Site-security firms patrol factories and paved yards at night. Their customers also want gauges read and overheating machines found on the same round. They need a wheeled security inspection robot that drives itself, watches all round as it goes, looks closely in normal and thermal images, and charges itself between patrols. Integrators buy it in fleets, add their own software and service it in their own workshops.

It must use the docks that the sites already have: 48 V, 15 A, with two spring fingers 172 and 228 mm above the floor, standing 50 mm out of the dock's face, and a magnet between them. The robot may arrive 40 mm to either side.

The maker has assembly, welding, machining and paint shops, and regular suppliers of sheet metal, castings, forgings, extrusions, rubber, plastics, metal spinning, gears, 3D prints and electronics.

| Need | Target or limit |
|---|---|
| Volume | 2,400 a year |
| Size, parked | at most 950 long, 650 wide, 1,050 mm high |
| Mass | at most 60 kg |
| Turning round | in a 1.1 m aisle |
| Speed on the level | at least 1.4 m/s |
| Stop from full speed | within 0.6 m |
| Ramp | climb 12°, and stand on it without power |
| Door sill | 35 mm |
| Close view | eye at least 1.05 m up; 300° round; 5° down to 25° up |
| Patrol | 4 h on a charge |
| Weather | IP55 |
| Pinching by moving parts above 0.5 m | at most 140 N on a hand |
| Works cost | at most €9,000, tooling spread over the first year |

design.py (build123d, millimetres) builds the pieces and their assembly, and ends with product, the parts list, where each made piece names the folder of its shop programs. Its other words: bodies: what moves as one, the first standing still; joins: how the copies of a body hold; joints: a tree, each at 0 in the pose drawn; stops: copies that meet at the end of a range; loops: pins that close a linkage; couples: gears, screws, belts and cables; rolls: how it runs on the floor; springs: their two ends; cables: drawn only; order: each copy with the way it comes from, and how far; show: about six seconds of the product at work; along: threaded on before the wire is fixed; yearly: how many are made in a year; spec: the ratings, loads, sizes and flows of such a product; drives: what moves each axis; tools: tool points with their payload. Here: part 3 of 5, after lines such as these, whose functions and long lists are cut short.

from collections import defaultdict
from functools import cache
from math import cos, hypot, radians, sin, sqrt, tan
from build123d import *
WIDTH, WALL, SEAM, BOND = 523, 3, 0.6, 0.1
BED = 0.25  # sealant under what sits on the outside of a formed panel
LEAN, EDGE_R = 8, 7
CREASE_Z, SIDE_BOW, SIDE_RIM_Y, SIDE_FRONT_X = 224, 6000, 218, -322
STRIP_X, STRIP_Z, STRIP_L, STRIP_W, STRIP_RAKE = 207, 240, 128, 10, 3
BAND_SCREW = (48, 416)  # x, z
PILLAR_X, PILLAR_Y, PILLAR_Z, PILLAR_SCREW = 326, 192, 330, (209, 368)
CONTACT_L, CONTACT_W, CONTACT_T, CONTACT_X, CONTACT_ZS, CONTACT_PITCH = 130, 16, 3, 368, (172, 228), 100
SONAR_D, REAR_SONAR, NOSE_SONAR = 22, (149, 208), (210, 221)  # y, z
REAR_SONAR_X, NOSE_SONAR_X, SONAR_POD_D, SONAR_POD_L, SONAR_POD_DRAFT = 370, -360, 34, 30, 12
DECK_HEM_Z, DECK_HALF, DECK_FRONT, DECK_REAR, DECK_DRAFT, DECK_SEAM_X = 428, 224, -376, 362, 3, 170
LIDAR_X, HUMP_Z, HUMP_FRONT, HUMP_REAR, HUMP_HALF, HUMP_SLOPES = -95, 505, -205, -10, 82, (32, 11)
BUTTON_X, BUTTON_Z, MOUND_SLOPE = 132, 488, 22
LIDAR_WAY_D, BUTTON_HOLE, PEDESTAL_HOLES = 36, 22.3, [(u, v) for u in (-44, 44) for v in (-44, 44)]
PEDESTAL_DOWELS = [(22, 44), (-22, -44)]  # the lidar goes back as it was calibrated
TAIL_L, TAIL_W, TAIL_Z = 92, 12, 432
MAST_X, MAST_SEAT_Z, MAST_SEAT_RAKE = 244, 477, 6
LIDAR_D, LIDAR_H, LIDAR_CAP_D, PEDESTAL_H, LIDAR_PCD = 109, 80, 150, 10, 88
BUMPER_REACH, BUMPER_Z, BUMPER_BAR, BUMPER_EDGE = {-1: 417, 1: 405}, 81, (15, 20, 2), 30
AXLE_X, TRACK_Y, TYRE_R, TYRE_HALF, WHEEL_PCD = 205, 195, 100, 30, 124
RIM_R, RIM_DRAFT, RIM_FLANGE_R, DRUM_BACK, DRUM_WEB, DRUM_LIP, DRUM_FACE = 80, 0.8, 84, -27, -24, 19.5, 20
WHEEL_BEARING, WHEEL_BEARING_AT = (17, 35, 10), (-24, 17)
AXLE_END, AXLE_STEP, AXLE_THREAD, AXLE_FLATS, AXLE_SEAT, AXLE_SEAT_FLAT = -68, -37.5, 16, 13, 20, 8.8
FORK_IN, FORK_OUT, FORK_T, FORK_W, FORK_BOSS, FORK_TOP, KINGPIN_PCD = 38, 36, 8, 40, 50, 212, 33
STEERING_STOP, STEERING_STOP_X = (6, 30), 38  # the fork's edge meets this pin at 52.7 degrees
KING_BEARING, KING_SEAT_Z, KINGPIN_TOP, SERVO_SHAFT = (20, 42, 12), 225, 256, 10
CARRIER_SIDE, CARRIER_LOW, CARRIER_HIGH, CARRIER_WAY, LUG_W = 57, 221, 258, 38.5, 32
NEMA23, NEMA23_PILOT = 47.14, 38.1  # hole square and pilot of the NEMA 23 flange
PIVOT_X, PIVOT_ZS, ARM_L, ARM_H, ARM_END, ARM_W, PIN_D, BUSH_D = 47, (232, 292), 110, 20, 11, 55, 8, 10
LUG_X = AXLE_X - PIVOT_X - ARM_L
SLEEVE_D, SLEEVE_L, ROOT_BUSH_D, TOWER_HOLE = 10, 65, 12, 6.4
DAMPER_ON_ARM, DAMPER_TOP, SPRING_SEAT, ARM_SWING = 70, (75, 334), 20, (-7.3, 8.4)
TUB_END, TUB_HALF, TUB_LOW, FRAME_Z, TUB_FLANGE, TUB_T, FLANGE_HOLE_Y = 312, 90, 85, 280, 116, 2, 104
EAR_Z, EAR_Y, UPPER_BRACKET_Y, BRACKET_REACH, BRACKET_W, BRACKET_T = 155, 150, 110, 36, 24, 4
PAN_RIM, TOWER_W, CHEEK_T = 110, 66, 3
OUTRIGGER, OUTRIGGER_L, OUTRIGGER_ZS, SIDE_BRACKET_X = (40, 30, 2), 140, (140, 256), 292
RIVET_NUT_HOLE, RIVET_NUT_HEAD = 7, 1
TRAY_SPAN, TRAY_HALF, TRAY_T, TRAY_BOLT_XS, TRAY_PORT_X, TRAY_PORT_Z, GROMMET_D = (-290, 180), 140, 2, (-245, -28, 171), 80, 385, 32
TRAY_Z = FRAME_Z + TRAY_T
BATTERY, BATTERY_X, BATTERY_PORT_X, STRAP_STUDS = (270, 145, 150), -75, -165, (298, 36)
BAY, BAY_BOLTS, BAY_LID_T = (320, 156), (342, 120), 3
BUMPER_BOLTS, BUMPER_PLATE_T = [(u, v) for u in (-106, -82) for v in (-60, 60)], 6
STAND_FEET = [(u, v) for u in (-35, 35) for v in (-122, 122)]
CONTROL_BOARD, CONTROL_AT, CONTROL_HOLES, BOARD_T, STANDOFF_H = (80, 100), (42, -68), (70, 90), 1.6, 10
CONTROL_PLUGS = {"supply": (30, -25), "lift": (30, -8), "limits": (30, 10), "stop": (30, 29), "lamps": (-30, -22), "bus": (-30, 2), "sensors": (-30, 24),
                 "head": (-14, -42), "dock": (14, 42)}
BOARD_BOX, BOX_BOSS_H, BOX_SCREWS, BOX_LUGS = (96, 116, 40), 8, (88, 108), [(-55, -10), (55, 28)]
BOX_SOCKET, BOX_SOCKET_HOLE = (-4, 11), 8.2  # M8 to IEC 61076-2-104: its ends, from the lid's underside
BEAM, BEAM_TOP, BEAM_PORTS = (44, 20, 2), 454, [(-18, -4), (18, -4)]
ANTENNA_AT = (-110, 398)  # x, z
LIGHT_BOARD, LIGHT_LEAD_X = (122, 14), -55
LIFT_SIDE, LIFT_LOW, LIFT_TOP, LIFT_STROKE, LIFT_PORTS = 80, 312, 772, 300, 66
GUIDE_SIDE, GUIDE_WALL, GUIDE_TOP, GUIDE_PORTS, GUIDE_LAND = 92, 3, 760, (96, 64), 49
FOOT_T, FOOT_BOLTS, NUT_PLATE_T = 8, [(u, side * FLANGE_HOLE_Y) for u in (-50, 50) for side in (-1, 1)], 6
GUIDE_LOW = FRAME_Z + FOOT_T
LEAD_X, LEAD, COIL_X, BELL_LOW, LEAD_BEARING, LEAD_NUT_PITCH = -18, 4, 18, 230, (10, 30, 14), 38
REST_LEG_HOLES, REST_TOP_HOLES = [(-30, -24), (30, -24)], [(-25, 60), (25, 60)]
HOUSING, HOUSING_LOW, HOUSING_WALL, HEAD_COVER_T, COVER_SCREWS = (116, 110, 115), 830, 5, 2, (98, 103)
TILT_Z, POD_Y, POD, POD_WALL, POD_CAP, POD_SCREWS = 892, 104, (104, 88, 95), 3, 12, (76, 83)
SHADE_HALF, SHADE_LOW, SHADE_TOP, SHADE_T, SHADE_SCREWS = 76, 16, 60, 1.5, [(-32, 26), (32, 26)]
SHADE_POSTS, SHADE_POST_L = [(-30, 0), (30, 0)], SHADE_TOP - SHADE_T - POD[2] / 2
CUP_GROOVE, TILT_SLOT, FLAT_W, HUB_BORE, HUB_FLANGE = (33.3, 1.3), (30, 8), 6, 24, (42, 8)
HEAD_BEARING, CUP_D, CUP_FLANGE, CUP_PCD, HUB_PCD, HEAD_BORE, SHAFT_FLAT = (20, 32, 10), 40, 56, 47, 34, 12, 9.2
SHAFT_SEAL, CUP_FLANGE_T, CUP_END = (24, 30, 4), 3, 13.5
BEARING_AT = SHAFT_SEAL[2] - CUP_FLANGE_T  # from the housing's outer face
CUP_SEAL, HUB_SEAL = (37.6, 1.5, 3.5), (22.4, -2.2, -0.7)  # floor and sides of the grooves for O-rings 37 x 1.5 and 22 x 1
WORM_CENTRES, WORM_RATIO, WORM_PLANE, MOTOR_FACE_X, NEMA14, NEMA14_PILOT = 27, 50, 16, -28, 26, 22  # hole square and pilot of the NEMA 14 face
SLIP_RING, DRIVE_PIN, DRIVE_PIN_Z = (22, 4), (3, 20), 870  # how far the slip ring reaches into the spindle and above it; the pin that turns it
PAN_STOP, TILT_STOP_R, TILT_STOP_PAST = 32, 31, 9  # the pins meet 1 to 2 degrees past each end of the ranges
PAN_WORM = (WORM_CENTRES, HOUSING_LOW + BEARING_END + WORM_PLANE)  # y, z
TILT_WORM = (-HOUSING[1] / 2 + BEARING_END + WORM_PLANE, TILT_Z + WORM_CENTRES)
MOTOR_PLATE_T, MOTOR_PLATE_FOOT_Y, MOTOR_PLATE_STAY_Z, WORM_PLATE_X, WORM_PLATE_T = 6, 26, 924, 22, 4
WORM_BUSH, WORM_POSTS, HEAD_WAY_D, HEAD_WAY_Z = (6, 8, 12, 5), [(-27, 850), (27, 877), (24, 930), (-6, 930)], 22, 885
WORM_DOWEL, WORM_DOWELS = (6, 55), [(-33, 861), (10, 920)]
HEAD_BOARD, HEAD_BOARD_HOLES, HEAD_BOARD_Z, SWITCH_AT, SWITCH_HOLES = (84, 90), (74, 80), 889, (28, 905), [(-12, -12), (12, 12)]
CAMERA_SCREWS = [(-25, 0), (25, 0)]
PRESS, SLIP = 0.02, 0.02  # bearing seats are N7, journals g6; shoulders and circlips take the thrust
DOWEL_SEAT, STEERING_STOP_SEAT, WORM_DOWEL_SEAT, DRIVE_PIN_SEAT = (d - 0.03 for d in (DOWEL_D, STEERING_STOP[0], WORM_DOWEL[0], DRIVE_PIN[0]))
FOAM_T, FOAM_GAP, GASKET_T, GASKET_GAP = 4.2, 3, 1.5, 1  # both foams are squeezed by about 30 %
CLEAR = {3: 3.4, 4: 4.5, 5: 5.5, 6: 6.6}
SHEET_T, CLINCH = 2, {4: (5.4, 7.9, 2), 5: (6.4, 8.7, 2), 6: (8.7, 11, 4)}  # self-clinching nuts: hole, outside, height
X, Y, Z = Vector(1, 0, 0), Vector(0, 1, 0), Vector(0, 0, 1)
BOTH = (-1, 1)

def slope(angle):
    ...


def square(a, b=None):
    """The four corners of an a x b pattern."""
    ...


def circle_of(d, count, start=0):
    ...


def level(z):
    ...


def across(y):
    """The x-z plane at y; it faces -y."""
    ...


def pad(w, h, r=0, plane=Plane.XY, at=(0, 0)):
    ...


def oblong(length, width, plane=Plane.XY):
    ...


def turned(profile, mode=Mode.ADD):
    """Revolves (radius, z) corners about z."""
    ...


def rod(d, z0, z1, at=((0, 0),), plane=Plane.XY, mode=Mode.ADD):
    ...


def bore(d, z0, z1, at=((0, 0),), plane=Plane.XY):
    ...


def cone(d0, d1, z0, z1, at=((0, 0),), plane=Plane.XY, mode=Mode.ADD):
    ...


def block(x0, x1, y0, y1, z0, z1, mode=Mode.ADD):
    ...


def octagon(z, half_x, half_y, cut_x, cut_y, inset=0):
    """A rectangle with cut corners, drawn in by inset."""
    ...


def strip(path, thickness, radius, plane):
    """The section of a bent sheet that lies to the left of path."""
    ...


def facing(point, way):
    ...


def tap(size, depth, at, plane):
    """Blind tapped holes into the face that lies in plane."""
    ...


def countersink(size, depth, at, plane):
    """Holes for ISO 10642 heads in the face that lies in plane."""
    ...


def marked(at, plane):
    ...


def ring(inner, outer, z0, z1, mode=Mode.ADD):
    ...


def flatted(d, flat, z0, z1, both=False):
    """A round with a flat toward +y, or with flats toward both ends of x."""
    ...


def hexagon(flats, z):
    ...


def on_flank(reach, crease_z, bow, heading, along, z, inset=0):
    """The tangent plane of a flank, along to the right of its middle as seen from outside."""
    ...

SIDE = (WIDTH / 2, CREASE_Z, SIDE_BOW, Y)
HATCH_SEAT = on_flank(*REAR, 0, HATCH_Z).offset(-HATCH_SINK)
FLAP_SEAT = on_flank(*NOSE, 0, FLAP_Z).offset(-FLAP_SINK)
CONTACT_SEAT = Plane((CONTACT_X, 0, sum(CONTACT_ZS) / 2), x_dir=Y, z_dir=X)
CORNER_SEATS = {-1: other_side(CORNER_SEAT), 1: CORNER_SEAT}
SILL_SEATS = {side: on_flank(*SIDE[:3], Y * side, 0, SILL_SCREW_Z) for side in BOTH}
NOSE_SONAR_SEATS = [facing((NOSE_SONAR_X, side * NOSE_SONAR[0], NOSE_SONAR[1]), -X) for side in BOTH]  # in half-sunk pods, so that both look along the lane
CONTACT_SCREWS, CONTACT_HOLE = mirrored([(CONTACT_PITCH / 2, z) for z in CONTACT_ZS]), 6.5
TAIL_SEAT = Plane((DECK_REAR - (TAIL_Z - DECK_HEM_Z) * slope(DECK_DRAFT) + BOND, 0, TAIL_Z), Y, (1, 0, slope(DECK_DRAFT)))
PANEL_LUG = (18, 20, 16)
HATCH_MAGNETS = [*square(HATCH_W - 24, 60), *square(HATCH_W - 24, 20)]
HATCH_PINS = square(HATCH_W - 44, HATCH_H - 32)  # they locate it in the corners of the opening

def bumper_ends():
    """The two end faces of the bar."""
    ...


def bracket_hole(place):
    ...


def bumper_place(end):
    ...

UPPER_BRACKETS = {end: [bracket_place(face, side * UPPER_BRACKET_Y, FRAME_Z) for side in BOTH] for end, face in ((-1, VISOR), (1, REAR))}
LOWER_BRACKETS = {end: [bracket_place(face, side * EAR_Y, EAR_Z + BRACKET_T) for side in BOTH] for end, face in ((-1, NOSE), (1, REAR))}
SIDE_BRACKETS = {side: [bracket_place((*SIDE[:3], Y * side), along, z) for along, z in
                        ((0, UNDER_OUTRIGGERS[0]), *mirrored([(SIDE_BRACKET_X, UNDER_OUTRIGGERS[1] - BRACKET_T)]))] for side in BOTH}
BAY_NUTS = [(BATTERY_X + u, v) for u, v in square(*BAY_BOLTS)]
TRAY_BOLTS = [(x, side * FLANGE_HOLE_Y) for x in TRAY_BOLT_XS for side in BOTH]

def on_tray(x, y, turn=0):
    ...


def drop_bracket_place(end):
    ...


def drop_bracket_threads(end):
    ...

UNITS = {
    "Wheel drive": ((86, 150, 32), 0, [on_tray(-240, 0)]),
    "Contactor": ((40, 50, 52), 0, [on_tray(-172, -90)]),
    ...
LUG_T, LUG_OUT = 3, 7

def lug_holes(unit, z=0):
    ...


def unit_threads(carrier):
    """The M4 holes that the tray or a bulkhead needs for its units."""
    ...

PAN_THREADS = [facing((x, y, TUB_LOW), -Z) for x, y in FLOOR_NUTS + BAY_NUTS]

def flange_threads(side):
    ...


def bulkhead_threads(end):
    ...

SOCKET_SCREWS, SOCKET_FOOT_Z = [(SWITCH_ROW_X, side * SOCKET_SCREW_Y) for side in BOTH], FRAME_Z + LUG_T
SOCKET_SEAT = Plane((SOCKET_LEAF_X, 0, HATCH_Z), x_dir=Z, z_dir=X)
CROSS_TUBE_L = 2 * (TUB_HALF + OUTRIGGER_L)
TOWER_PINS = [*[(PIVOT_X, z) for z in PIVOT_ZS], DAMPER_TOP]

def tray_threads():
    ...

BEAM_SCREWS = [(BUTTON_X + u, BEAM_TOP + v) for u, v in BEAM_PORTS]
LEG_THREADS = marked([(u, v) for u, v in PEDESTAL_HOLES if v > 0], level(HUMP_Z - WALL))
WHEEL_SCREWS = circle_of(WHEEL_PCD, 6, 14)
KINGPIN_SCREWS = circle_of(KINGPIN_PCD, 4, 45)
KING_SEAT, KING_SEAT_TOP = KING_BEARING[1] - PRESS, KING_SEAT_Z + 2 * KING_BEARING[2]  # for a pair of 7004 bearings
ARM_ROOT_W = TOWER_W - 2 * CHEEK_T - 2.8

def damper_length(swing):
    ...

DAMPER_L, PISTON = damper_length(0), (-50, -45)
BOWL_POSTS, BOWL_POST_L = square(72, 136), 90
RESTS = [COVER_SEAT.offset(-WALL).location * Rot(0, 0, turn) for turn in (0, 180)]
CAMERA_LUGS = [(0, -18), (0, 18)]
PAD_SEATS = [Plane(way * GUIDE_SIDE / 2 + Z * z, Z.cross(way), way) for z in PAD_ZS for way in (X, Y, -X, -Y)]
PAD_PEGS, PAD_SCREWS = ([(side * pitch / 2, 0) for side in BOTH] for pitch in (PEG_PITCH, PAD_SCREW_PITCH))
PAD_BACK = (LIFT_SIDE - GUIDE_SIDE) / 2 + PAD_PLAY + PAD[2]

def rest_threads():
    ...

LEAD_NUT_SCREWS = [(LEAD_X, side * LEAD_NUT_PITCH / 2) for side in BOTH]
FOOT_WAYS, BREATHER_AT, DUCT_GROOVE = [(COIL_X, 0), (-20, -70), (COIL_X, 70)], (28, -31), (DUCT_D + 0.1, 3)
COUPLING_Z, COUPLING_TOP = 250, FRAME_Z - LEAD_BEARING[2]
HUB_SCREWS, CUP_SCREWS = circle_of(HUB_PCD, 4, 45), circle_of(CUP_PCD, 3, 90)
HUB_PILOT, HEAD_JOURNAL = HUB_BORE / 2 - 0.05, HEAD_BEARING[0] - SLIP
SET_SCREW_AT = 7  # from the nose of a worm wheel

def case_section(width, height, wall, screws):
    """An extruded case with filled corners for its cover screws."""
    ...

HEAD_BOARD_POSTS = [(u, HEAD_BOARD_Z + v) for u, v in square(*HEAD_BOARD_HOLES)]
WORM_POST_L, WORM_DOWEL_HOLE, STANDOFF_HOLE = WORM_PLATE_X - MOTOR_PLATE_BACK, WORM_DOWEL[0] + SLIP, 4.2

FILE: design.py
def make_worm_plate():
    """On four posts from the motor plate, it carries the worms' outer bushes and the head board. Two dowels bring the bushes in line with the motors."""
    with BuildPart() as plate:
        extrude(pad(HEAD_BOARD[0] + 4, HEAD_BOARD[1] + 4, 7, Plane.YZ.offset(WORM_PLATE_X), (0, HEAD_BOARD_Z)), WORM_PLATE_T)
        for d, at in ((WORM_BUSH[1], [PAN_WORM, TILT_WORM]), (WORM_DOWEL_HOLE, WORM_DOWELS), (DRIVE_PIN_SEAT, [(0, DRIVE_PIN_Z)]),
                      (CLEAR[3], WORM_POSTS), (STANDOFF_HOLE, HEAD_BOARD_POSTS), (HEAD_WAY_D, [(0, HEAD_WAY_Z)])):
            bore(d, WORM_PLATE_X, WORM_PLATE_X + WORM_PLATE_T, at, Plane.YZ)
    return plate.part


def make_stepper():
    """Its face is z = 0 and its shaft points up."""
    with BuildPart() as motor:
        extrude(octagon(0, 17.6, 17.6, 3, 3), -28)
        rod(NEMA14_PILOT - SLIP, 0, 2)
        bore(14.06, -24, -4)
        bore(5.06, -4, 2)
        bore(3, -5, 0, square(NEMA14))
    return motor.part


def make_stepper_rotor():
    with BuildPart() as rotor:
        rod(14, -23.9, -4.1)
        rod(5, -4.1, 10)
        add(flatted(4.97, 2, 10, 23.5))
        cone(4, 3.2, 23.5, 24)
    return rotor.part


def make_worm():
    """One end sits on the motor's shaft; the other is a journal with a thrust shoulder."""
    shoulder, journal = WORM_PLATE_X - MOTOR_FACE_X - 1.1, WORM_BUSH[0] / 2 - 0.015
    with BuildPart() as worm:
        turned([(0, 10), (5.5, 10), (5.5, 18), (6.9, 19), (6.9, 37), (5.5, 38), (5.5, shoulder), (journal, shoulder),
                (journal, shoulder + 5.5), (journal - 0.5, shoulder + 6), (0, shoulder + 6)])
        add(flatted(5, 2, 10, 25), mode=Mode.SUBTRACT)
        cone(6, 4, 10, 11, mode=Mode.SUBTRACT)
    return worm.part


def make_worm_wheel():
    """A ring nut and a disc spring press the toothed ring onto its hub, so that it slips when a hand forces the head."""
    back = WORM_PLANE + 4
    with BuildPart() as wheel:
        turned([(10, 0.5), (10.5, 0), (12, 0), (12, 3), (15, 3), (15, back - 8), (19.9, back - 8), (19.9, back),
                (17, back), (14, back + 2), (14, back + 6), (10.5, back + 6), (10, back + 5.5)])
        bore(4, 0, 16, [(0, SET_SCREW_AT)], Plane.YZ)
    return wheel.part


HUB_NOSE = POD_Y - POD[1] / 2 + POD_WALL - HOUSING[1] / 2 + BEARING_AT
HUB_PROFILE = [(HUB_PILOT - 0.4, -HUB_NOSE), (HUB_PILOT, 0.8 - HUB_NOSE), (HUB_PILOT, 0), (HUB_FLANGE[0] / 2, 0), (HUB_FLANGE[0] / 2, HUB_FLANGE[1])]


def make_pod_hub():
    """Its flange stands on z = 0, inside the pod; its nose reaches through the wall and the shaft seal to the bearing."""
    seat, (rim, back) = HEAD_BEARING[0] / 2, HUB_PROFILE[-1]
    with BuildPart() as hub:
        turned([(seat, 0.5 - HUB_NOSE), (seat + 0.5, -HUB_NOSE), *HUB_PROFILE, (seat, back)])
        ring(HUB_SEAL[0], HUB_BORE, *HUB_SEAL[1:], Mode.SUBTRACT)
        bore(3, 0, back, HUB_SCREWS)
        bore(4, -rim - 1, 0, [(0, back / 2)], Plane.XZ)
    return hub.part


POD_HUB_SEAT = Plane((0, POD_WALL - POD[1] / 2, 0), x_dir=Z, z_dir=Y)
POD_LEAD_IN = 0.4  # for the hub's O-ring
POD_STOP = facing((0, -POD[1] / 2, -TILT_STOP_R), -Y)


def make_pod():
    """The origin is its middle; the tilt shaft enters from -y."""
    with BuildPart() as pod:
        extrude(case_section(*POD[1:], POD_WALL, POD_SCREWS), POD[0] / 2, both=True)
        for end in BOTH:
            tap(3, 10, square(*POD_SCREWS), Plane((end * POD[0] / 2, 0, 0), x_dir=Y, z_dir=X * end))
        bore(HUB_BORE, -POD_WALL, 0, plane=POD_HUB_SEAT)
        cone(HUB_BORE, HUB_BORE + 2 * POD_LEAD_IN, -POD_LEAD_IN, 0, plane=POD_HUB_SEAT, mode=Mode.SUBTRACT)
        countersink(3, POD_WALL, HUB_SCREWS, -POD_HUB_SEAT.offset(-POD_WALL))
        bore(3, -50, 50, SHADE_SCREWS, Plane.XZ)
        bore(3, 0, POD[2] / 2, SHADE_POSTS)
        bore(DOWEL_SEAT, -POD_WALL, 0, plane=POD_STOP)
        bore(CLEAR[4], -POD[2] / 2, 0, CAMERA_SCREWS)
    return pod.part


def make_pod_rear_cap():
    wide, high = POD[1:]
    with BuildPart() as room:
        loft([pad(wide - less, high - less, 5.5, level(z)) for z, less in ((0, 5), (POD_CAP - 2.5, 5.4))])
        fillet(room.edges().group_by(Axis.Z)[-1], 0.8)
        cone(8, 8.4, 0, POD_CAP, square(*POD_SCREWS), mode=Mode.SUBTRACT)
    with BuildPart() as cap:
        loft([pad(wide, high, 8), pad(wide - 0.4, high - 0.4, 7.8, level(POD_CAP))])
        fillet(cap.edges().group_by(Axis.Z)[-1], 2)
        add(room.part, mode=Mode.SUBTRACT)
        cone(5.9, 6, -GASKET_GAP, 0, square(*POD_SCREWS))  # these lands set the gasket's squeeze
        cone(CLEAR[3] + 0.3, CLEAR[3], -GASKET_GAP, POD_CAP, square(*POD_SCREWS), mode=Mode.SUBTRACT)
    return cap.part


def make_pod_front_cap():
    with BuildPart() as cap:
        add(make_pod_rear_cap())
        cone(44.2, 44, POD_CAP - 2.5, POD_CAP, mode=Mode.SUBTRACT)
    return cap.part


def make_sunshade():
    half = POD[1] / 2 + SHADE_T
    with BuildPart() as shade:
        extrude(strip([(half, SHADE_LOW), (half, SHADE_TOP), (-half, SHADE_TOP), (-half, SHADE_LOW)], SHADE_T, 8, Plane.YZ), SHADE_HALF, both=True)
        fillet(shade.edges().filter_by(Axis.Y).group_by(Axis.Z)[0], 12)
        bore(CLEAR[3], -50, 50, SHADE_SCREWS, Plane.XZ)
        bore(CLEAR[3], SHADE_TOP - SHADE_T, SHADE_TOP, SHADE_POSTS)
    return shade.part


def pod_camera(lens_d):
    floor = POD_WALL - POD[2] / 2
    with BuildPart() as camera:
        block(-35, 45, -23, 23, -26, 26)
        block(-32, 32, -8, 8, floor, -26)
        rod(lens_d, -59, -35, plane=Plane.YZ)
        bore(4, floor, floor + 9, CAMERA_SCREWS)
    return camera.part


def make_zoom_camera():
    return pod_camera(42)


def make_thermal_camera():
    return pod_camera(34)


# ---- Circuit boards
HEAD_BOARD_SEAT = Plane((WORM_PLATE_X + STANDOFF_H, 0, HEAD_BOARD_Z), x_dir=Y, z_dir=X)


def bare_board(size, holes):
    with BuildPart() as board:
        extrude(pad(*size), BOARD_T)
        if holes:
            bore(3.2, 0, BOARD_T, holes)
    return board.part


def make_control_board():
    return bare_board(CONTROL_BOARD, square(*CONTROL_HOLES))


def make_head_board():
    with BuildPart() as board:
        add(bare_board(HEAD_BOARD, square(*HEAD_BOARD_HOLES)))
        bore(HEAD_WAY_D, 0, BOARD_T, [(0, HEAD_WAY_Z - HEAD_BOARD_Z)])
    return board.part


def make_red_light_board():
    return bare_board(LIGHT_BOARD, [])


def make_blue_light_board():
    return bare_board(LIGHT_BOARD, [])


# ---- Bought units
def make_unit(name):
    length, width, height = UNITS[name][0]
    with BuildPart() as case:
        extrude(pad(length, width, 3), height)
        extrude(pad(min(length, 24), width + 4 * LUG_OUT - 2, 3), LUG_T)
        bore(CLEAR[4], 0, LUG_T, [(0, side * (width / 2 + LUG_OUT)) for side in BOTH])
        if name == "Computer":
            with Locations(*[(0, y, height) for y in range(-40, 41, 8)]):
                Box(length, 4, 16, mode=Mode.SUBTRACT)
        if name == "Fuse box":
            block(0, length / 2 + 5, 3 - width / 2, width / 2 - 3, 8, height - 4)
        if name == "Night lamp":
            rod(32, -length / 2 - 5, 0, [(0, 22)], Plane.YZ)
        if name == "Main switch":
            rod(30, 0, length / 2 + 3, [(0, 26)], Plane.YZ)
            block(0, length / 2 + 11, -3, 3, 12, 40)
        if name == "Speaker":
            cone(20, 52, height - 8, height, mode=Mode.SUBTRACT)
    return case.part

def make_board_box():
    length, width, height = BOARD_BOX
    with BuildPart() as case:
        extrude(pad(length, width, 4), height)
        for at in BOX_LUGS:
            extrude(pad(14, 12, 0, at=at), LUG_T)
        extrude(pad(length - 4, width - 4, 2, level(2)), height, mode=Mode.SUBTRACT)
        rod(7, 2, height, square(*BOX_SCREWS))
        rod(6.5, 2, BOX_BOSS_H, square(*CONTROL_HOLES))
        bore(3, height - 8, height, square(*BOX_SCREWS))
        bore(3, 2, BOX_BOSS_H, square(*CONTROL_HOLES))
        bore(CLEAR[4], 0, LUG_T, BOX_LUGS)
    return case.part


def make_board_box_lid():
    with BuildPart() as lid:
        extrude(pad(*BOARD_BOX[:2], 4), 2)
        bore(CLEAR[3], 0, 2, square(*BOX_SCREWS))
        bore(BOX_SOCKET_HOLE, 0, 2, CONTROL_PLUGS.values())
    return lid.part


def make_panel_socket(d, flats, back, front):
    """It goes in from behind its panel, so that no lead passes the hole; its shoulder, with its own seal, bears on z = 0."""
    with BuildPart() as body:
        extrude(hexagon(flats, 0), back)
        rod(d, 0, front)
        bore(d - 2.4, front - 6, front)
        block(-0.6, 0.6, d / 2 - 2, d / 2 - 1, front - 6, front)  # the key
    return body.part


def make_ethernet_switch():
    with BuildPart() as switch:
        extrude(pad(30, 30, 2), LUG_T)
        extrude(pad(28, 16, 1), 10)
        bore(CLEAR[3], 0, LUG_T, SWITCH_HOLES)
    return switch.part


def make_battery():
    with BuildPart() as pack:
        extrude(pad(*BATTERY[:2], 8), BATTERY[2])
    return pack.part


def make_lidar():
    r = LIDAR_D / 2
    with BuildPart() as lidar:
        turned([(0, 0), (r, 0), (r, 14), (r - 1.5, 15), (r - 1.5, LIDAR_H - 11), (r, LIDAR_H - 10), (r, LIDAR_H), (0, LIDAR_H)])
        bore(4, 0, 8, circle_of(LIDAR_PCD, 4))
    return lidar.part


def make_stop_button():
    with BuildPart() as button:
        turned([(0, -42), (11, -42), (11, 0), (16, 0), (16, 6), (11, 6), (11, 10), (23, 10), (23, 19, 4), (0, 21)])
    return button.part


def make_panel_nut():
    with BuildPart() as nut:
        extrude(hexagon(27, 0), 5)
        bore(22, 0, 5)
    return nut.part


def make_sonar():
    """It is bedded in sealant behind its bezel, which starts at z = 0."""
    with BuildPart() as sonar:
        turned([(0, -26), (SONAR_D / 2 - 0.05, -26), (SONAR_D / 2 - 0.05, 0), (14, 0), (13, 4), (8.5, 4), (8, 3), (0, 3)])
    return sonar.part


def make_tail_lamp():
    with BuildPart() as lamp:
        extrude(oblong(TAIL_L, TAIL_W), 4)
        fillet(lamp.edges().group_by(Axis.Z)[-1], 2.5)
    return lamp.part


def make_grommet(hole):
    r, lip = hole / 2, min(3, hole / 4)
    with BuildPart() as grommet:
        turned([(r - lip, -3), (r, -3), (r + 0.4 * lip, -1), (r, -1), (r, 1), (r + lip, 1), (r + lip, 3), (r - lip, 3)])
    return grommet.part


def make_plug(hole, cable=0):
    """A rubber bung that shuts a hole, or seals a cable in it."""
    r, inner = hole / 2, cable or hole - 3
    lip = r + max(0.3, (hole - inner) / 10)
    with BuildPart() as bung:
        turned([(0, -6), (r - 0.1, -6), (lip, -5), (lip, 0), (r + 1.5, 0), (r + 1.5, 1.5), (0, 1.5)])
        bore(inner, -6, 1.5 if cable else 0)
    return bung.part


def make_breather():
    with BuildPart() as breather:
        turned([(0, -8), (6, -8), (6, 4), (5, 12), (0, 12)])
        extrude(hexagon(15, 0), 4)
        bore(8, -8, 10)
    return breather.part


def make_cable_gland():
    """An M8 plug, 10 across, passes its body; the slit insert is then laid round the cable."""
    with BuildPart() as gland:
        turned([(6, -8), (8, -8), (8, 5.5), (9.6, 5.5), (9.6, 17), (8, 22), (3, 22), (3, 10), (6, 10)])
        extrude(hexagon(19, 0), 3.5)
        bore(12, 0, 3.5)
    return gland.part


def make_collar_camera():
    with BuildPart() as camera:
        extrude(pad(22, 24, 2), 14)
        extrude(pad(14, 46, 3), LUG_T)
        rod(14, 14, 25)
        bore(CLEAR[4], 0, LUG_T, CAMERA_LUGS)
    return camera.part


def make_slab(length, width, height):
    with BuildPart() as slab:
        extrude(pad(length, width, 1), height)
    return slab.part


# ---- Standard parts
def make_disc(d, thickness):
    with BuildPart() as disc:
        rod(d, 0, thickness)
    return disc.part


def make_screw(standard, d, length):
    tip = [(0, -length), (0.38 * d, -length), (d / 2, 0.12 * d - length)]
    if standard == "ISO4762":
        rim, top, key = {3: 2.75, 4: 3.5, 5: 4.25, 6: 5}[d], d, {3: 2.5, 4: 3, 5: 4, 6: 5}[d]
        head = [(d / 2, 0), (rim, 0), (rim, 0.9 * d), (0.9 * rim, top)]
    elif standard == "ISO10642":
        top, key = 0, {3: 2, 4: 2.5, 5: 3}[d]
        head = [(d / 2, -0.62 * d), (1.12 * d, 0)]
    elif standard == "TAPPING":
        top, key, tip = 2.9, 2, [(0, -length), (0.1 * d, -length), (d / 2, 0.8 * d - length)]
        head = [(d / 2, 0), (3.3, 0), (3.3, 1.7), (2.25, top)]
    elif standard == "ISO4026":
        top, key, head = 0, d / 2, [(d / 2, 0)]
    else:
        rim, top, key = min(0.95 * d, 5.25), 0.55 * d, {3: 2, 4: 2.5, 5: 3, 6: 4}[d]
        head = [(d / 2, 0), (rim, 0), (rim, 0.08 * d), (0.85 * rim, 0.28 * d), (0.48 * rim, top)]
    with BuildPart() as screw:
        turned([*tip, *head, (0, top)])
        extrude(hexagon(key, top), -0.4 * d, mode=Mode.SUBTRACT)
    return screw.part


def make_nut(d, flats, height, collar=0):
    with BuildPart() as nut:
        extrude(hexagon(flats, 0), height)
        if collar:
            cone(0.94 * flats, 0.8 * flats, height, height + collar)
        bore(d, 0, height + collar)
    return nut.part


def make_ring_nut():
    with BuildPart() as nut:
        turned([(10, 0), (13, 0), (16, 1), (16, 6), (10, 6)])
        bore(3, 3, 6, circle_of(26, 4))
    return nut.part


def make_dowel(d, length):
    with BuildPart() as pin:
        rod(d, 0, length)
        chamfer(pin.edges().filter_by(GeomType.CIRCLE), d / 10)
    return pin.part


def make_o_ring(inner, cord):
    with BuildPart() as seal:
        Torus((inner + cord) / 2, cord / 2)
    return seal.part


def make_shaft_seal():
    """Its lip faces the weather, at z = 0."""
    shaft, seat, width = (SHAFT_SEAL[0] / 2, SHAFT_SEAL[1] / 2, SHAFT_SEAL[2])
    with BuildPart() as seal:
        turned([(seat + 0.1, 0), (seat + 0.1, width - 0.4), (seat - 0.3, width), (shaft + 0.5, width), (shaft + 0.5, 2), (shaft - 0.25, 1), (shaft + 0.3, 0.3),
                (shaft + 1.2, 0.3), (shaft + 1.2, width - 1.2), (seat - 1, width - 1.2), (seat - 1, 0)])
    return seal.part


def make_clinch_nut(size):
    hole, outside, height = CLINCH[size]
    with BuildPart() as nut:
        turned([(size / 2, -0.9), (hole / 2, -0.9), (hole / 2, 0), (outside / 2, 0), (outside / 2, height), (size / 2, height)])
    return nut.part


def make_rivet_nut():
    with BuildPart() as nut:
        ring(5, RIVET_NUT_HOLE, -11, 0)  # the bulb that sets behind the wall isn't drawn
        ring(5, 10, 0, RIVET_NUT_HEAD)
        bore(5.3, -4, RIVET_NUT_HEAD)
    return nut.part


def make_sleeve(inner, outer, length):
    with BuildPart() as sleeve:
        ring(inner, outer, 0, length)
    return sleeve.part


def make_pivot_sleeve():
    with BuildPart() as sleeve:
        rod(SLEEVE_D - 0.03, 0, SLEEVE_L)
        chamfer(sleeve.edges().filter_by(GeomType.CIRCLE), 0.4)
        bore(6.1, 0, SLEEVE_L)
    return sleeve.part


def make_bowl_post():
    with BuildPart() as post:
        extrude(hexagon(7, 0), BOWL_POST_L)
        bore(4, 0, 12)
        bore(4, BOWL_POST_L - 12, BOWL_POST_L)
    return post.part


def make_spacer(d, flats, length):
    with BuildPart() as spacer:
        extrude(hexagon(flats, 0), length)
        rod(d, -6, 0)
        bore(d, length - min(10, length - 4), length)
    return spacer.part


def make_shoulder_screw(length):
    r = PIN_D / 2 - 0.015
    with BuildPart() as screw:
        turned([(0, 5.5), (6, 5.5), (6.5, 5), (6.5, 0), (r, 0), (r, 0.4 - length), (r - 0.4, -length), (3, -length), (3, -length - 10.5), (2.5, -length - 11), (0, -length - 11)])
        extrude(hexagon(4, 5.5), -3, mode=Mode.SUBTRACT)
    return screw.part


def make_bush(inner, outer, flange, length):
    with BuildPart() as bush:
        turned([(inner / 2 + 0.02, 1 - length), (outer / 2 - 0.3, 1 - length), (outer / 2 + 0.03, 1.5 - length), (outer / 2 + 0.03, 0),
                (flange / 2, 0), (flange / 2, 1), (inner / 2 + 0.02, 1)])
    return bush.part


def make_bearing_ring(size, outer):
    small, large, width = size
    race = small + 0.32 * (large - small)
    with BuildPart() as part:
        ring(*((race + 0.06, large) if outer else (small, race)), 0, width)
        chamfer(part.edges().filter_by(GeomType.CIRCLE).group_by(SortBy.RADIUS)[-1 if outer else 0], 0.3)
    return part.part


def make_circlip(inner, outer, thickness):
    with BuildPart() as clip:
        ring(inner, outer, 0, thickness)
        block(-outer, 0, -inner / 10, inner / 10, 0, thickness, Mode.SUBTRACT)
    return clip.part


# ---- Putting it together
PLACES, BODIES, JOINS, SCREWS = defaultdict(list), defaultdict(list, frame=[]), [], {}
HEADS = {"Cap": "ISO4762", "Button": "ISO7380", "Countersunk": "ISO10642", "Set": "ISO4026"}
HERE = Location()


class Bench:
    """A group that is built aside. It notes each copy's place, body and joins, and the step that puts it in."""

    def __init__(self, name, origin=HERE, body="frame"):
        self.name, self.origin, self.body, self.steps = name, origin, body, []

    def point(self, at):
        return (self.origin * Pos(*at)).position

    def way(self, way):
        return self.point(way) - self.origin.position

    def copy(self, piece, place, body=None):
        PLACES[piece].append(self.origin * (place.location if isinstance(place, Plane) else place))
        name = f"{piece}-{len(PLACES[piece])}"
        BODIES[body or self.body].append(name)
        return name

    def step(self, names, way, travel):
        self.steps.append({"put": names, **({"from": self.way(way), "travel": travel} if way else {})})

    def put(self, piece, places=HERE, way=None, travel=60, body=None, **joins):
        names = [self.copy(piece, place, body) for place in (places if isinstance(places, list) else [places])]
        JOINS.extend([name, other, kind] for kind, other in joins.items() for name in names)
        self.step(names, way, travel)
        return names if isinstance(places, list) else names[0]

    def unit(self, parts, way, travel):
        """The parts of one bought unit, each as piece, place and body."""
        names = [self.copy(*part) for part in parts]
        self.step(names, way, travel)
        return names

    def bearing(self, piece, place, way, housing, shaft_body):
        """The outer ring is pressed in; the inner ring slides on its journal, up to a shoulder."""
        outer, _ = self.unit([(f"{piece} outer ring", place, None), (f"{piece} inner ring", place, shaft_body)], way, 60)
        JOINS.append([outer, housing, "press"])

    def screws(self, head, d, length, at, plane=Plane.XY, body=None):
        # Screws come with a locking and sealing patch on the thread, which isn't listed as a join
        piece = f"{head} screw M{d}x{length}"
        SCREWS[piece] = {"bought": f"{HEADS[head]} M{d}x{length}", "finish": "stainless steel", "material": "stainless steel 304"}
        spots = [p if isinstance(p, Plane) else Plane(plane.location * Pos(*p)) for p in at]
        return self.put(piece, spots, spots[0].z_dir, length + 6, body)

    def clinch(self, sheet, threads):
        """Presses nuts into the far side of a sheet, a step for each size and face."""
        faces = defaultdict(list)
        for size, spots in threads.items():
            for spot in spots:
                faces[size, tuple(round(-c) for c in spot.z_dir)].append(-spot.offset(-SHEET_T))
        for (size, way), places in faces.items():
            self.put(f"Clinch nut M{size}", places, way, 4, press=sheet)  # clinched, like studs and standoffs: the sheet flows into a groove

    def take(self, other, way=None, travel=100):
        self.steps.append({"group": other.name, "steps": other.steps})
        self.step([f"@{other.name}"], way, travel)


robot = Bench("robot")
JOINTS, LOOPS, STOPS, SPRINGS, COUPLES, DRIVES, WHEELS = [], [], [], [], [], [], []
ENDS, SIDES = {-1: "front", 1: "rear"}, {-1: "left", 1: "right"}
CORNERS = {(end, side): f"{ENDS[end]} {SIDES[side]}" for end in BOTH for side in BOTH}


def joint(name, on, moves, at, axis, kind="hinge", **words):
    JOINTS.append({"name": name, "type": kind, "on": on, "moves": moves, "at": at, "axis": axis, **words})


def drive(name, by, rated, peak, speed, **words):
    DRIVES.append({"joint": name, "by": by, "rated": rated, "peak": peak, "speed": speed, **words})


def with_nuts(onto, piece, threads, way=None, place=HERE, travel=60, **joins):
    """A sheet piece gets its clinch nuts aside, and is then put on."""
    bench = Bench(f"{piece.lower()} {len(PLACES[piece]) + 1} with nuts", onto.origin * place)
    sheet = bench.put(piece, **joins)
    bench.clinch(sheet, threads)
    onto.take(bench, way, travel)
    return sheet


def weld_frame():
    """MIG welded in a jig and coated; the rivet nuts are set last."""
    pan = with_nuts(robot, "Belly pan", {6: PAN_THREADS})
    walls = {side: with_nuts(robot, f"{SIDES[side].title()} frame side", flange_threads(side), Z, weld=pan) for side in BOTH}
    for end in BOTH:
        plate = with_nuts(robot, f"{ENDS[end].title()} bulkhead", bulkhead_threads(end), X * end, weld=pan)
        JOINS.extend([plate, wall, "weld"] for wall in walls.values())
    cross = robot.put("Cross tube", Pos(0, -CROSS_TUBE_L / 2, OUTRIGGER_ZS[1]), Y, CROSS_TUBE_L)
    JOINS.extend([cross, wall, "weld"] for wall in walls.values())
    nuts = {}
    for side in BOTH:
        tubes = []
        for hole, upper in zip(map(bracket_hole, SIDE_BRACKETS[side]), (False, True, True)):
            place = Pos(hole.X, side * TUB_HALF, OUTRIGGER_ZS[upper]) * Rot(0, 0, 90 - 90 * side)
            tubes.append(robot.put("Outrigger" if upper else "Sill outrigger", place, Y * side, weld=walls[side]))
            nuts[tubes[-1]] = facing((hole.X, hole.Y, OUTRIGGER_ZS[upper] - OUTRIGGER[1] / 2), -Z)
        for piece, y in (("Tower cheek", TRACK_Y - TOWER_W / 2), ("Outer cheek", TRACK_Y + TOWER_W / 2 - CHEEK_T)):
            cheek = robot.put(piece, Plane((0, side * y, 0), -X * side, Y * side), Y * side, 100)
            JOINS.extend([cheek, tube, "weld"] for tube in (cross, tubes[0]))
    for tube, spot in nuts.items():
        robot.put("Rivet nut", spot, -Z, 16, crimp=tube)


def build_wheel(name, origin, driven):
    bench, fork = Bench(f"{name} wheel", origin, f"{name} wheel"), f"{name} fork"
    drum = bench.put("Wheel drum")
    WHEELS.append([f"{name} wheel", bench.put("Tyre", HERE, Z, 100, press=drum)])
    bench.bearing("Wheel bearing", level(WHEEL_BEARING_AT[0]), Z, drum, fork)
    axle = bench.put("Axle", HERE, Z, 100, fork)
    bench.put("Cable seal" if driven else "Brake cable seal", -level(AXLE_END), -Z, 12, fork, press=axle)

    def unit(onto, fixed, turning, way):
        return onto.unit([(fixed, HERE, fork), (turning, HERE, None)], way, 60)
    if driven:
        motor = Bench(f"{name} motor", origin, bench.body)
        stator, rotor = unit(motor, "Wheel stator", "Wheel rotor", None)
        magnet, _ = unit(motor, "Brake magnet", "Brake disc", -Z)  # a brake's disc floats on the drum's pins
        bench.take(motor, Z, 60)
        reader, disc = unit(bench, "Encoder reader", "Encoder disc", Z)
        seats = [(stator, axle), (magnet, stator), (reader, stator), (rotor, drum), (disc, drum)]
        drive(f"{name} wheel", [stator, rotor], 10, 25, 917, brake=True)
    else:
        seats = [(unit(bench, "Rear brake magnet", "Rear brake disc", Z)[0], axle)]
    JOINS.extend([*pair, "glue"] for pair in seats)  # retaining compound; on axle and hub the flats take the torque
    lid = Bench(f"{name} wheel cover", origin, bench.body)
    cover = lid.put("Wheel cover")
    lid.bearing("Wheel bearing", level(WHEEL_BEARING_AT[1]), -Z, cover, fork)
    bench.take(lid, Z, 40)  # its joint face gets liquid gasket, which isn't drawn
    bench.screws("Button", 4, 12, WHEEL_SCREWS, level(DRUM_FACE + 3))
    bench.put("Axle sleeve", level(3 - FORK_IN), -Z, 50, fork)
    bench.put("Axle washer", level(-FORK_IN), -Z, 40, fork)
    return bench


def pivot(bench, x, z, length, out, body):
    """A shoulder screw, its head outboard, and its lock nut."""
    bench.put(f"Shoulder screw {length}", facing((x, out * length / 2, z), Y * out), Y * out, length + 20, body)
    bench.put("Lock nut M6", facing((x, -out * length / 2, z), -Y * out), -Y * out, 14, body)


def build_corner(end, side):
    name = CORNERS[end, side]
    carrier_body, fork, lower, upper, damper, plunger = (f"{name} {part}" for part in ("carrier", "fork", "lower arm", "upper arm", "damper", "damper rod"))
    centre = Pos(end * AXLE_X, side * TRACK_Y, 0)
    bench, out = Bench(f"{name} corner", centre * Rot(0, 0, 90 + 90 * end), carrier_body), -end * side
    carrier = bench.put("Carrier")
    for way in BOTH:
        bench.put("Bush", [facing((LUG_X, way * LUG_W / 2, z), Y * way) for z in PIVOT_ZS], Y * way, 20, press=carrier)
    for up in (KING_BEARING[2], 0):
        bench.bearing("Kingpin bearing", level(KING_SEAT_Z + up), -Z, carrier, fork)
    bench.put("Bore circlip 42", level(KING_SEAT_Z - 1.8), -Z, 20, snap=carrier)
    bench.put("Steering stop", Pos(STEERING_STOP_X, 0, CARRIER_LOW - STEERING_STOP[1] / 2), -Z, 20, press=carrier)
    bench.put("Kingpin", HERE, -Z, 60, fork)
    bench.put("Kingpin nut", level(KING_SEAT_TOP), Z, 70, fork)
    servo = bench.unit([("Steering servo", level(CARRIER_HIGH), None), ("Servo output", level(CARRIER_HIGH), fork)], Z, 90)
    bench.screws("Cap", 4, 12, square(NEMA23), level(CARRIER_HIGH + 4))
    bench.put("Fork", Rot(0, 0, 90 - 90 * out), -Z, 30, fork)
    bench.screws("Countersunk", 5, 16, KINGPIN_SCREWS, -level(FORK_TOP - FORK_T), fork)
    hub = Plane((0, 0, TYRE_R), x_dir=-X * out, z_dir=Y * out)
    bench.take(build_wheel(name, bench.origin * hub.location, end < 0), Y * out)
    bench.put("Axle nut", -hub.offset(-FORK_IN - FORK_T), -Y * out, 20, fork)
    for z, body in zip(PIVOT_ZS, (lower, upper)):
        arm = bench.put("Suspension arm", Pos(LUG_X + ARM_L, 0, z) * Rot(0, 0, 180), X, 40, body)
        for way in BOTH:
            bench.put("Root bush", facing((LUG_X + ARM_L, way * ARM_ROOT_W / 2, z), Y * way), Y * way, 20, body, press=arm)
        pivot(bench, LUG_X, z, ARM_W, out, body)
    top, foot = Vector(AXLE_X - DAMPER_TOP[0], 0, DAMPER_TOP[1]), Vector(LUG_X + ARM_L - DAMPER_ON_ARM, 0, PIVOT_ZS[0])
    strut = Plane(top, x_dir=Y.cross(top - foot), z_dir=top - foot)
    shock = bench.unit([("Damper body", strut, damper), ("Damper rod", strut, plunger), ("Damper spring", strut.offset(SPRING_SEAT - DAMPER_L), damper)], strut.z_dir, 130)
    pivot(bench, foot.X, foot.Z, ARM_W, out, lower)
    robot.take(bench, -Z, 300)
    inboard, seats, outboard = ([facing((end * x, side * (TRACK_Y - TOWER_W / 2 + y), z), Y * side * way) for x, z in TOWER_PINS]
                                for y, way in ((0, -1), (CHEEK_T, 1), (CHEEK_T + SLEEVE_L, 1)))
    robot.put("Pivot sleeve", seats, Y * side, SLEEVE_L + 5)
    robot.screws("Cap", 6, 80, outboard)  # each clamps its sleeve to the inner cheek, so that only the bushes turn
    robot.put("Lock nut M6", inboard, -Y * side, 14)

    lugs, roots = ([bench.point((x, 0, z)) for z in PIVOT_ZS] for x in (LUG_X, LUG_X + ARM_L))
    joint(f"{name} suspension", "frame", lower, roots[0], -Y * end, range=ARM_SWING)
    joint(f"{name} carrier", lower, carrier_body, lugs[0], Y)
    joint(upper, "frame", upper, roots[1], Y)
    joint(damper, "frame", damper, bench.point(top), Y)
    joint(plunger, damper, plunger, bench.point(foot), bench.way(strut.z_dir), "slide", range=[DAMPER_L - damper_length(swing) for swing in ARM_SWING])
    joint(f"{name} steering", carrier_body, fork, centre.position + Z * KING_SEAT_Z, Z, range=[-50, 50])
    joint(f"{name} wheel", fork, f"{name} wheel", centre.position + Z * TYRE_R, -Y)
    LOOPS.extend([{"between": [upper, carrier_body], "at": lugs[1], "axis": Y}, {"between": [plunger, lower], "at": bench.point(foot), "axis": Y}])
    STOPS.extend({"joint": f"{name} suspension", "at": swing, "between": shock[:2]} for swing in ARM_SWING)
    SPRINGS.append({"copy": shock[2], "from": [damper, bench.point(top - strut.z_dir * SPRING_SEAT)], "to": [plunger, bench.point(foot + strut.z_dir * SPRING_SEAT)]})
    drive(f"{name} steering", servo, 10, 10, 90)  # its driver is set to the rated torque, so that a tyre presses with 100 N at most


def fit_bumper(end):
    bench, under = Bench(f"{ENDS[end]} bumper", bumper_place(end)), level(TUB_LOW - BUMPER_PLATE_T - BUMPER_Z)
    bar = bench.put("Bumper bar")
    bench.put("Bumper bracket", [under, under.offset(BUMPER_PLATE_T).location * Rot(180, 0, 0)], -X, weld=bar)
    bench.put("Safety edge", HERE, X, glue=bar)
    for mouth in bumper_ends():
        bench.put("Bar plug", mouth, mouth.z_dir, 16, press=bar)
    robot.take(bench, -Z, 40)
    robot.screws("Button", 6, 12, BUMPER_BOLTS, -Plane(bench.origin * under.location))


def fit_units(bench, carrier):
    for unit, (_, on, places) in UNITS.items():
        if on == carrier:
            way = Plane(places[0]).z_dir
            bench.put(unit, places, way)
            if carrier == 0:
                bench.steps[-1]["path"] = [way * 10, Z * 200]
            bench.screws("Button", 4, 8, [Plane(spot) for spot in lug_holes(unit, LUG_T) if tuple(spot.position)[:2] not in SOCKET_SCREWS])


def fit_charge_socket():
    robot.put("Socket bracket", HERE, Z)
    robot.screws("Button", 4, 10, SOCKET_SCREWS, level(SOCKET_FOOT_Z + SHEET_T))
    robot.put("Charge socket", SOCKET_SEAT.offset(-SHEET_T), -X, 40)
    robot.put("Charge socket nut", SOCKET_SEAT, X, 14)


def fit_drop_sensors(end):
    bench = Bench(f"{ENDS[end]} drop sensors", drop_bracket_place(end))
    bench.clinch(bench.put("Drop bracket"), {4: unit_threads("bracket")})
    fit_units(bench, "bracket")
    robot.take(bench, X * end)
    robot.screws("Button", 4, 8, [spot.offset(SHEET_T) for spot in drop_bracket_threads(end)])


def build_controller():
    bench, top = Bench("controller", on_tray(*CONTROL_AT)), level(BOARD_BOX[2] + 2)
    bench.put("Board box")
    bench.put("Control board", level(BOX_BOSS_H), Z, 40)
    bench.screws("Button", 3, 6, square(*CONTROL_HOLES), level(BOX_BOSS_H + BOARD_T))
    lid = Bench("controller lid", bench.origin)  # each socket's pigtail is plugged into the board before the lid is shut
    lid.put("Board box lid", level(BOARD_BOX[2]))
    lid.put("Box socket", marked(CONTROL_PLUGS.values(), level(BOARD_BOX[2])), -Z, 16)
    lid.put("Box socket nut", marked(CONTROL_PLUGS.values(), top), Z, 14)
    bench.take(lid, Z, 20)
    bench.screws("Button", 3, 8, square(*BOX_SCREWS), top)
    return bench


def fit_battery():
    bench = Bench("battery", Pos(BATTERY_X, 0, TUB_LOW))
    lid = bench.put("Battery lid", level(-BAY_LID_T))
    bench.put("Clinch stud", marked(square(*STRAP_STUDS), level(-BAY_LID_T)), -Z, 16, press=lid)
    bench.put("Battery", HERE, Z)
    strap = Bench("battery strap", bench.origin)
    strap.put("Battery pad", level(BATTERY[2] + FOAM_GAP - FOAM_T), -Z, 170, glue=strap.put("Battery strap"))
    bench.take(strap, Z, 170)
    bench.put("Lock nut M4", marked(square(*STRAP_STUDS), level(SHEET_T)), Z, 16)
    robot.take(bench, -Z, 180)
    robot.screws("Button", 6, 12, BAY_NUTS, -level(TUB_LOW - BAY_LID_T))


def fit_electrics():
    bench = Bench("electronics")
    tray = bench.put("Electronics tray")
    bench.clinch(tray, {4: tray_threads()})
    bench.put("Grommet", Pos(BATTERY_PORT_X, 0, FRAME_Z + 1), Z, 20, snap=tray)
    for side in BOTH:
        wall = side * (TRAY_HALF - TRAY_T / 2)
        bench.put("Grommet", [facing((end * TRAY_PORT_X, wall, TRAY_PORT_Z), Y * side) for end in BOTH], Y * side, 20, snap=tray)
        bench.put("Band spacer", facing((BAND_SCREW[0], side * TRAY_HALF, BAND_SCREW[1]), Y * side), Y * side, 20)
    bench.take(build_controller(), Z, 200)
    bench.screws("Button", 4, 8, BOX_LUGS, Plane(on_tray(*CONTROL_AT)).offset(LUG_T))
    fit_units(bench, 0)
    robot.take(bench, Z, 120)
    robot.screws("Button", 5, 8, TRAY_BOLTS, level(TRAY_Z))
    for turn in (0, 180):
        with_nuts(robot, "Lidar leg", {4: LEG_THREADS}, Z, Pos(LIDAR_X, 0, 0) * Rot(0, 0, turn), 220)
    robot.screws("Button", 4, 8, [(LIDAR_X + u, v) for u, v in STAND_FEET], level(TRAY_Z + SHEET_T))
    robot.put("Deck beam", Pos(BUTTON_X, 0, BEAM_TOP), Z)
    for side in BOTH:
        robot.screws("Button", 4, 12, [facing((x, side * TRAY_HALF, z), Y * side) for x, z in BEAM_SCREWS])
        robot.put("Deck seal", Pos(0, side * (TRAY_HALF - TRAY_T / 2), 0), Z, 30, glue=tray)
    for end in BOTH:
        fit_drop_sensors(end)
        fit_units(robot, end)


MAST = Pos(MAST_X, 0, 0)


def on_mast(z):
    return Plane(MAST * Pos(0, 0, z))


def fit_lift():
    bench, plate_z = Bench("lift", MAST), LIFT_LOW - NUT_PLATE_T
    bench.put("Lift tube", body="lift")
    plate = bench.put("Nut plate", level(plate_z), -Z, 20, "lift")
    bench.screws("Cap", 5, 16, square(LIFT_PORTS), -level(plate_z), "lift")
    bench.put("Lift magnet", Pos(-36, -21, plate_z - 3), -Z, 20, "lift", glue=plate)
    lead = Pos(LEAD_X, 0, 0)
    screw, nut = bench.unit([("Lead screw", lead, "lift screw"), ("Lead nut", Pos(LEAD_X, 0, plate_z), "lift")], -Z, 380)
    bench.screws("Cap", 5, 12, LEAD_NUT_SCREWS, -level(plate_z - 8), "lift")
    sleeve = Bench("guide", MAST)
    guide = sleeve.put("Guide tube")
    for seat in PAD_SEATS:
        sleeve.put("Guide pad", -seat.offset(PAD_BACK), press=guide)
        sleeve.steps[-1]["path"] = [seat.z_dir * -6, Z * 160]
    sleeve.put("Reed switch", [Plane((-GUIDE_SIDE / 2, -18, plate_z + up), Z, -X) for up in (0, LIFT_STROKE)], -X, 20, glue=guide)
    for place in RESTS:
        with_nuts(sleeve, "Deck rest", {4: marked(REST_TOP_HOLES, Plane.XY)}, Plane(place).y_dir, place)
    for spots in (rest_threads()[:2], rest_threads()[2:]):
        sleeve.screws("Button", 4, 8, [spot.offset(SHEET_T) for spot in spots])
    bench.take(sleeve, Z, 500)
    for seat in PAD_SEATS:
        bench.screws("Set", 5, 6, PAD_SCREWS, seat.offset(PAD_BACK + 6))
    foot = Bench("mast foot", MAST)
    foot.put("Cable duct", Pos(COIL_X, 0, 0), Z, 20, glue=foot.put("Mast foot", level(FRAME_Z)))
    bench.take(foot, -Z, 520)
    bench.screws("Cap", 5, 20, square(*GUIDE_PORTS), -level(FRAME_Z))
    bench.put("Cable gland", [facing((x, y, FRAME_Z), -Z) for x, y in FOOT_WAYS], -Z, 16)
    bench.put("Breather", facing((*BREATHER_AT, FRAME_Z), -Z), -Z, 16)
    bell = Bench("lift bell", MAST * lead)
    bell.bearing("Lift bearing", level(COUPLING_TOP), Z, bell.put("Lift bell"), "lift screw")
    bench.take(bell, -Z)
    coupling = bench.put("Coupling", lead, -Z, 60, "lift screw", clamp=screw)
    flange = Plane((LEAD_X, 0, BELL_LOW), -X, -Z)
    motor = bench.unit([("Lift motor", flange, None), ("Lift motor output", flange, "lift screw")], -Z, 40)
    JOINS.append([coupling, motor[1], "clamp"])
    bench.screws("Cap", 4, 60, square(NEMA23), flange.offset(4))
    robot.take(bench, Z, 400)
    robot.screws("Cap", 6, 16, FOOT_BOLTS, on_mast(GUIDE_LOW))
    joint("lift", "frame", "lift", bench.point((0, 0, LIFT_TOP)), Z, "slide", range=[0, LIFT_STROKE])
    joint("lift screw", "frame", "lift screw", bench.point((LEAD_X, 0, FRAME_Z)), Z)
    COUPLES.append({"follows": "lift screw", "drive": "lift", "ratio": -360 / LEAD, "between": [screw, nut], "unit": True})
    STOPS.extend({"joint": "lift", "at": at, "between": [screw, nut]} for at in (0, LIFT_STROKE))
    # Rising, a resistor holds the bridge to 1 A: 180 N, or 120 N on a hand above the mast's weight.
    # Sinking, another holds it to 0.4 A: 72 N, or 132 N with the mast's weight, under the 140 N that a hand may bear.
    # It creeps down the last 25 mm, and rises again as soon as the Hall pulses slow.
    drive("lift", motor, 180, 180, 25)


def build_light(name, seat, colour):
    bench = Bench(name, seat.location)
    lens = bench.put(f"{colour} strip lens")
    bench.put(f"{colour} light board", level(-1.8 - BOARD_T), -Z, 20, glue=lens)  # its back is potted, which isn't drawn
    return bench, lens


def bond_brackets(bench, panel, places, inward):
    bench.put("Shell bracket", places, inward, glue=panel)


def screw_brackets(places, up=Z, length=10):
    robot.screws("Button", 5, length, [facing(max((bracket_hole(p), bracket_hole(p * Pos(0, 0, BRACKET_T))), key=up.dot), up) for p in places])


def fit_rear():
    bench = Bench("rear")
    panel = bench.put("Rear panel")
    bond_brackets(bench, panel, LOWER_BRACKETS[1] + UPPER_BRACKETS[1], -X)
    for side, seat in CORNER_SEATS.items():
        out = seat.z_dir
        bench.put("Panel lug", Plane(seat.offset(-WALL - BOND).origin, out, out.cross(out.cross(Z)) * side), -X, 20, glue=panel)
    bench.put("Sonar", [facing((REAR_SONAR_X, side * REAR_SONAR[0], REAR_SONAR[1]), X) for side in BOTH], X, 50, glue=panel)
    bench.put("Charging contact", [Plane((CONTACT_X, 0, z), Y, X) for z in CONTACT_ZS], X, 20)
    bench.screws("Countersunk", 4, 16, CONTACT_SCREWS, Plane.YZ.offset(CONTACT_X + CONTACT_T))
    for piece, back in (("Contact sleeve", 0), ("Washer M4", WALL), ("Lock nut M4", WALL + 0.8)):  # the current passes metal alone
        bench.put(piece, [facing((CONTACT_X - back, y, z), -X) for y, z in CONTACT_SCREWS], -X, 20)
    bench.put("Hatch gasket", HATCH_SEAT.offset(BOND), HATCH_SEAT.z_dir, 20, glue=panel)
    magnets = bench.put("Magnet", [HATCH_SEAT.location * Pos(u, v, BOND) for u, v in HATCH_MAGNETS], HATCH_SEAT.z_dir, 20, glue=panel)
    bench.put("Dock switch", Plane(CONTACT_SEAT.offset(-WALL - BOND).origin, Y, -X), -X, 20, glue=panel)
    door = Bench("hatch", HATCH_SEAT.offset(BOND + 3).location)
    hatch = door.put("Hatch")
    door.put("Hatch pin", marked(HATCH_PINS, -Plane.XY), -Z, 16, weld=hatch)
    bench.take(door, HATCH_SEAT.z_dir, 20)
    JOINS.extend([hatch, magnet, "magnet"] for magnet in magnets)
    robot.take(bench, X)
    screw_brackets(LOWER_BRACKETS[1] + UPPER_BRACKETS[1])


def fit_sides():
    for side in BOTH:
        bench, inward = Bench(f"{SIDES[side]} side"), -Y * side
        shell = bench.put(f"{SIDES[side].title()} shell")
        bond_brackets(bench, shell, SIDE_BRACKETS[side], inward)
        band = bench.put("Side band", across(side * (SIDE_RIM_Y - WALL / 2) + WALL / 2), inward, glue=shell)
        bench.put("Antenna", Plane((ANTENNA_AT[0], side * (SIDE_RIM_Y - WALL), ANTENNA_AT[1]), X, inward), inward, glue=band)
        for end, colour in ((-1, "Red"), (1, "Blue")):
            seat = on_flank(*SIDE[:3], Y * side, -side * end * STRIP_X, STRIP_Z - 0.3, WALL + 0.45)
            light, lens = build_light(f"{CORNERS[end, side]} light", Plane(seat.location * Rot(0, 0, side * end * STRIP_RAKE)), colour)
            bench.take(light, inward)
            JOINS.append([lens, shell, "glue"])
        robot.take(bench, Y * side)
        screw_brackets(SIDE_BRACKETS[side], -Z, 16)  # from below, past the steered wheels, so that a shell comes off with the decks on
        robot.steps[-1]["path"] = [-Z * 25, inward * 80, -Z * 200]
        robot.screws("Button", 4, 12, [facing((BAND_SCREW[0], side * SIDE_RIM_Y, BAND_SCREW[1]), Y * side)])
        for seat in (CORNER_SEATS[side], SILL_SEATS[side].offset(BOND)):
            robot.put("Panel screw", seat.offset(BED), seat.z_dir, 30)

def fit_nose():
    bench = Bench("nose")
    nose = bench.put("Nose")
    bond_brackets(bench, nose, LOWER_BRACKETS[-1], X)
    bench.put("Nose flap", FLAP_SEAT.offset(BOND), -X, 20, glue=nose)
    for seat in NOSE_SONAR_SEATS:
        bench.put("Sonar", seat.offset(BED), seat.z_dir, 50, glue=nose)
    robot.take(bench, -X)
    screw_brackets(LOWER_BRACKETS[-1])
    bench = Bench("visor")
    bond_brackets(bench, bench.put("Visor", glue=nose), UPPER_BRACKETS[-1], X)
    robot.take(bench, (Z + X * slope(LEAN + 0.2)).normalized(), 240)
    screw_brackets(UPPER_BRACKETS[-1])


def fit_decks():
    bench = Bench("rear deck")
    deck = bench.put("Rear deck")
    lug_y = DECK_HALF - WALL + (DECK_HEM_Z - PILLAR_SCREW[1]) * slope(DECK_DRAFT) - BOND - (PANEL_LUG[1] - 5)
    for side in BOTH:
        bench.put("Panel lug", Pos(PILLAR_X - WALL, side * lug_y, PILLAR_SCREW[1]) * Rot(90 - side * (90 - DECK_DRAFT), 0, 0), -Y * side, 20, glue=deck)
    bench.put("Tail lamp", TAIL_SEAT, X, 20, glue=deck)
    bench.put("Seam strip", HERE, -Z, 170, glue=deck)
    robot.take(bench, Z, 470)
    robot.screws("Button", 4, 8, [Plane(MAST * place * Pos(u, v, WALL + BOND)) for place in RESTS for u, v in REST_TOP_HOLES])
    robot.put("Panel screw", [facing((PILLAR_X, side * lug_y, PILLAR_SCREW[1]), X) for side in BOTH], X, 30)
    bench = Bench("front deck")
    bench.put("Front deck")
    bench.put("Stop button", Pos(BUTTON_X, 0, BUTTON_Z + BED - BOND), Z)
    for z in (BUTTON_Z - WALL - 5, BEAM_TOP):
        bench.put("Panel nut", Pos(BUTTON_X, 0, z), -Z)
    robot.take(bench, Z, 400)
    bench, top = Bench("lidar", Pos(LIDAR_X, 0, HUMP_Z + BOND)), level(PEDESTAL_H)
    bench.put("Pedestal dowel", marked(PEDESTAL_DOWELS, level(-7)), -Z, 20, press=bench.put("Lidar pedestal"))
    lidar = bench.put("Lidar", top, Z, 20)
    bench.screws("Countersunk", 4, 16, circle_of(LIDAR_PCD, 4), -Plane.XY)
    robot.take(bench, Z)
    robot.screws("Countersunk", 4, 20, PEDESTAL_HOLES, Plane(bench.origin * top.location))
    robot.put("Lidar cap", bench.origin * Pos(0, 0, PEDESTAL_H + LIDAR_H), Z, 30, glue=lidar)
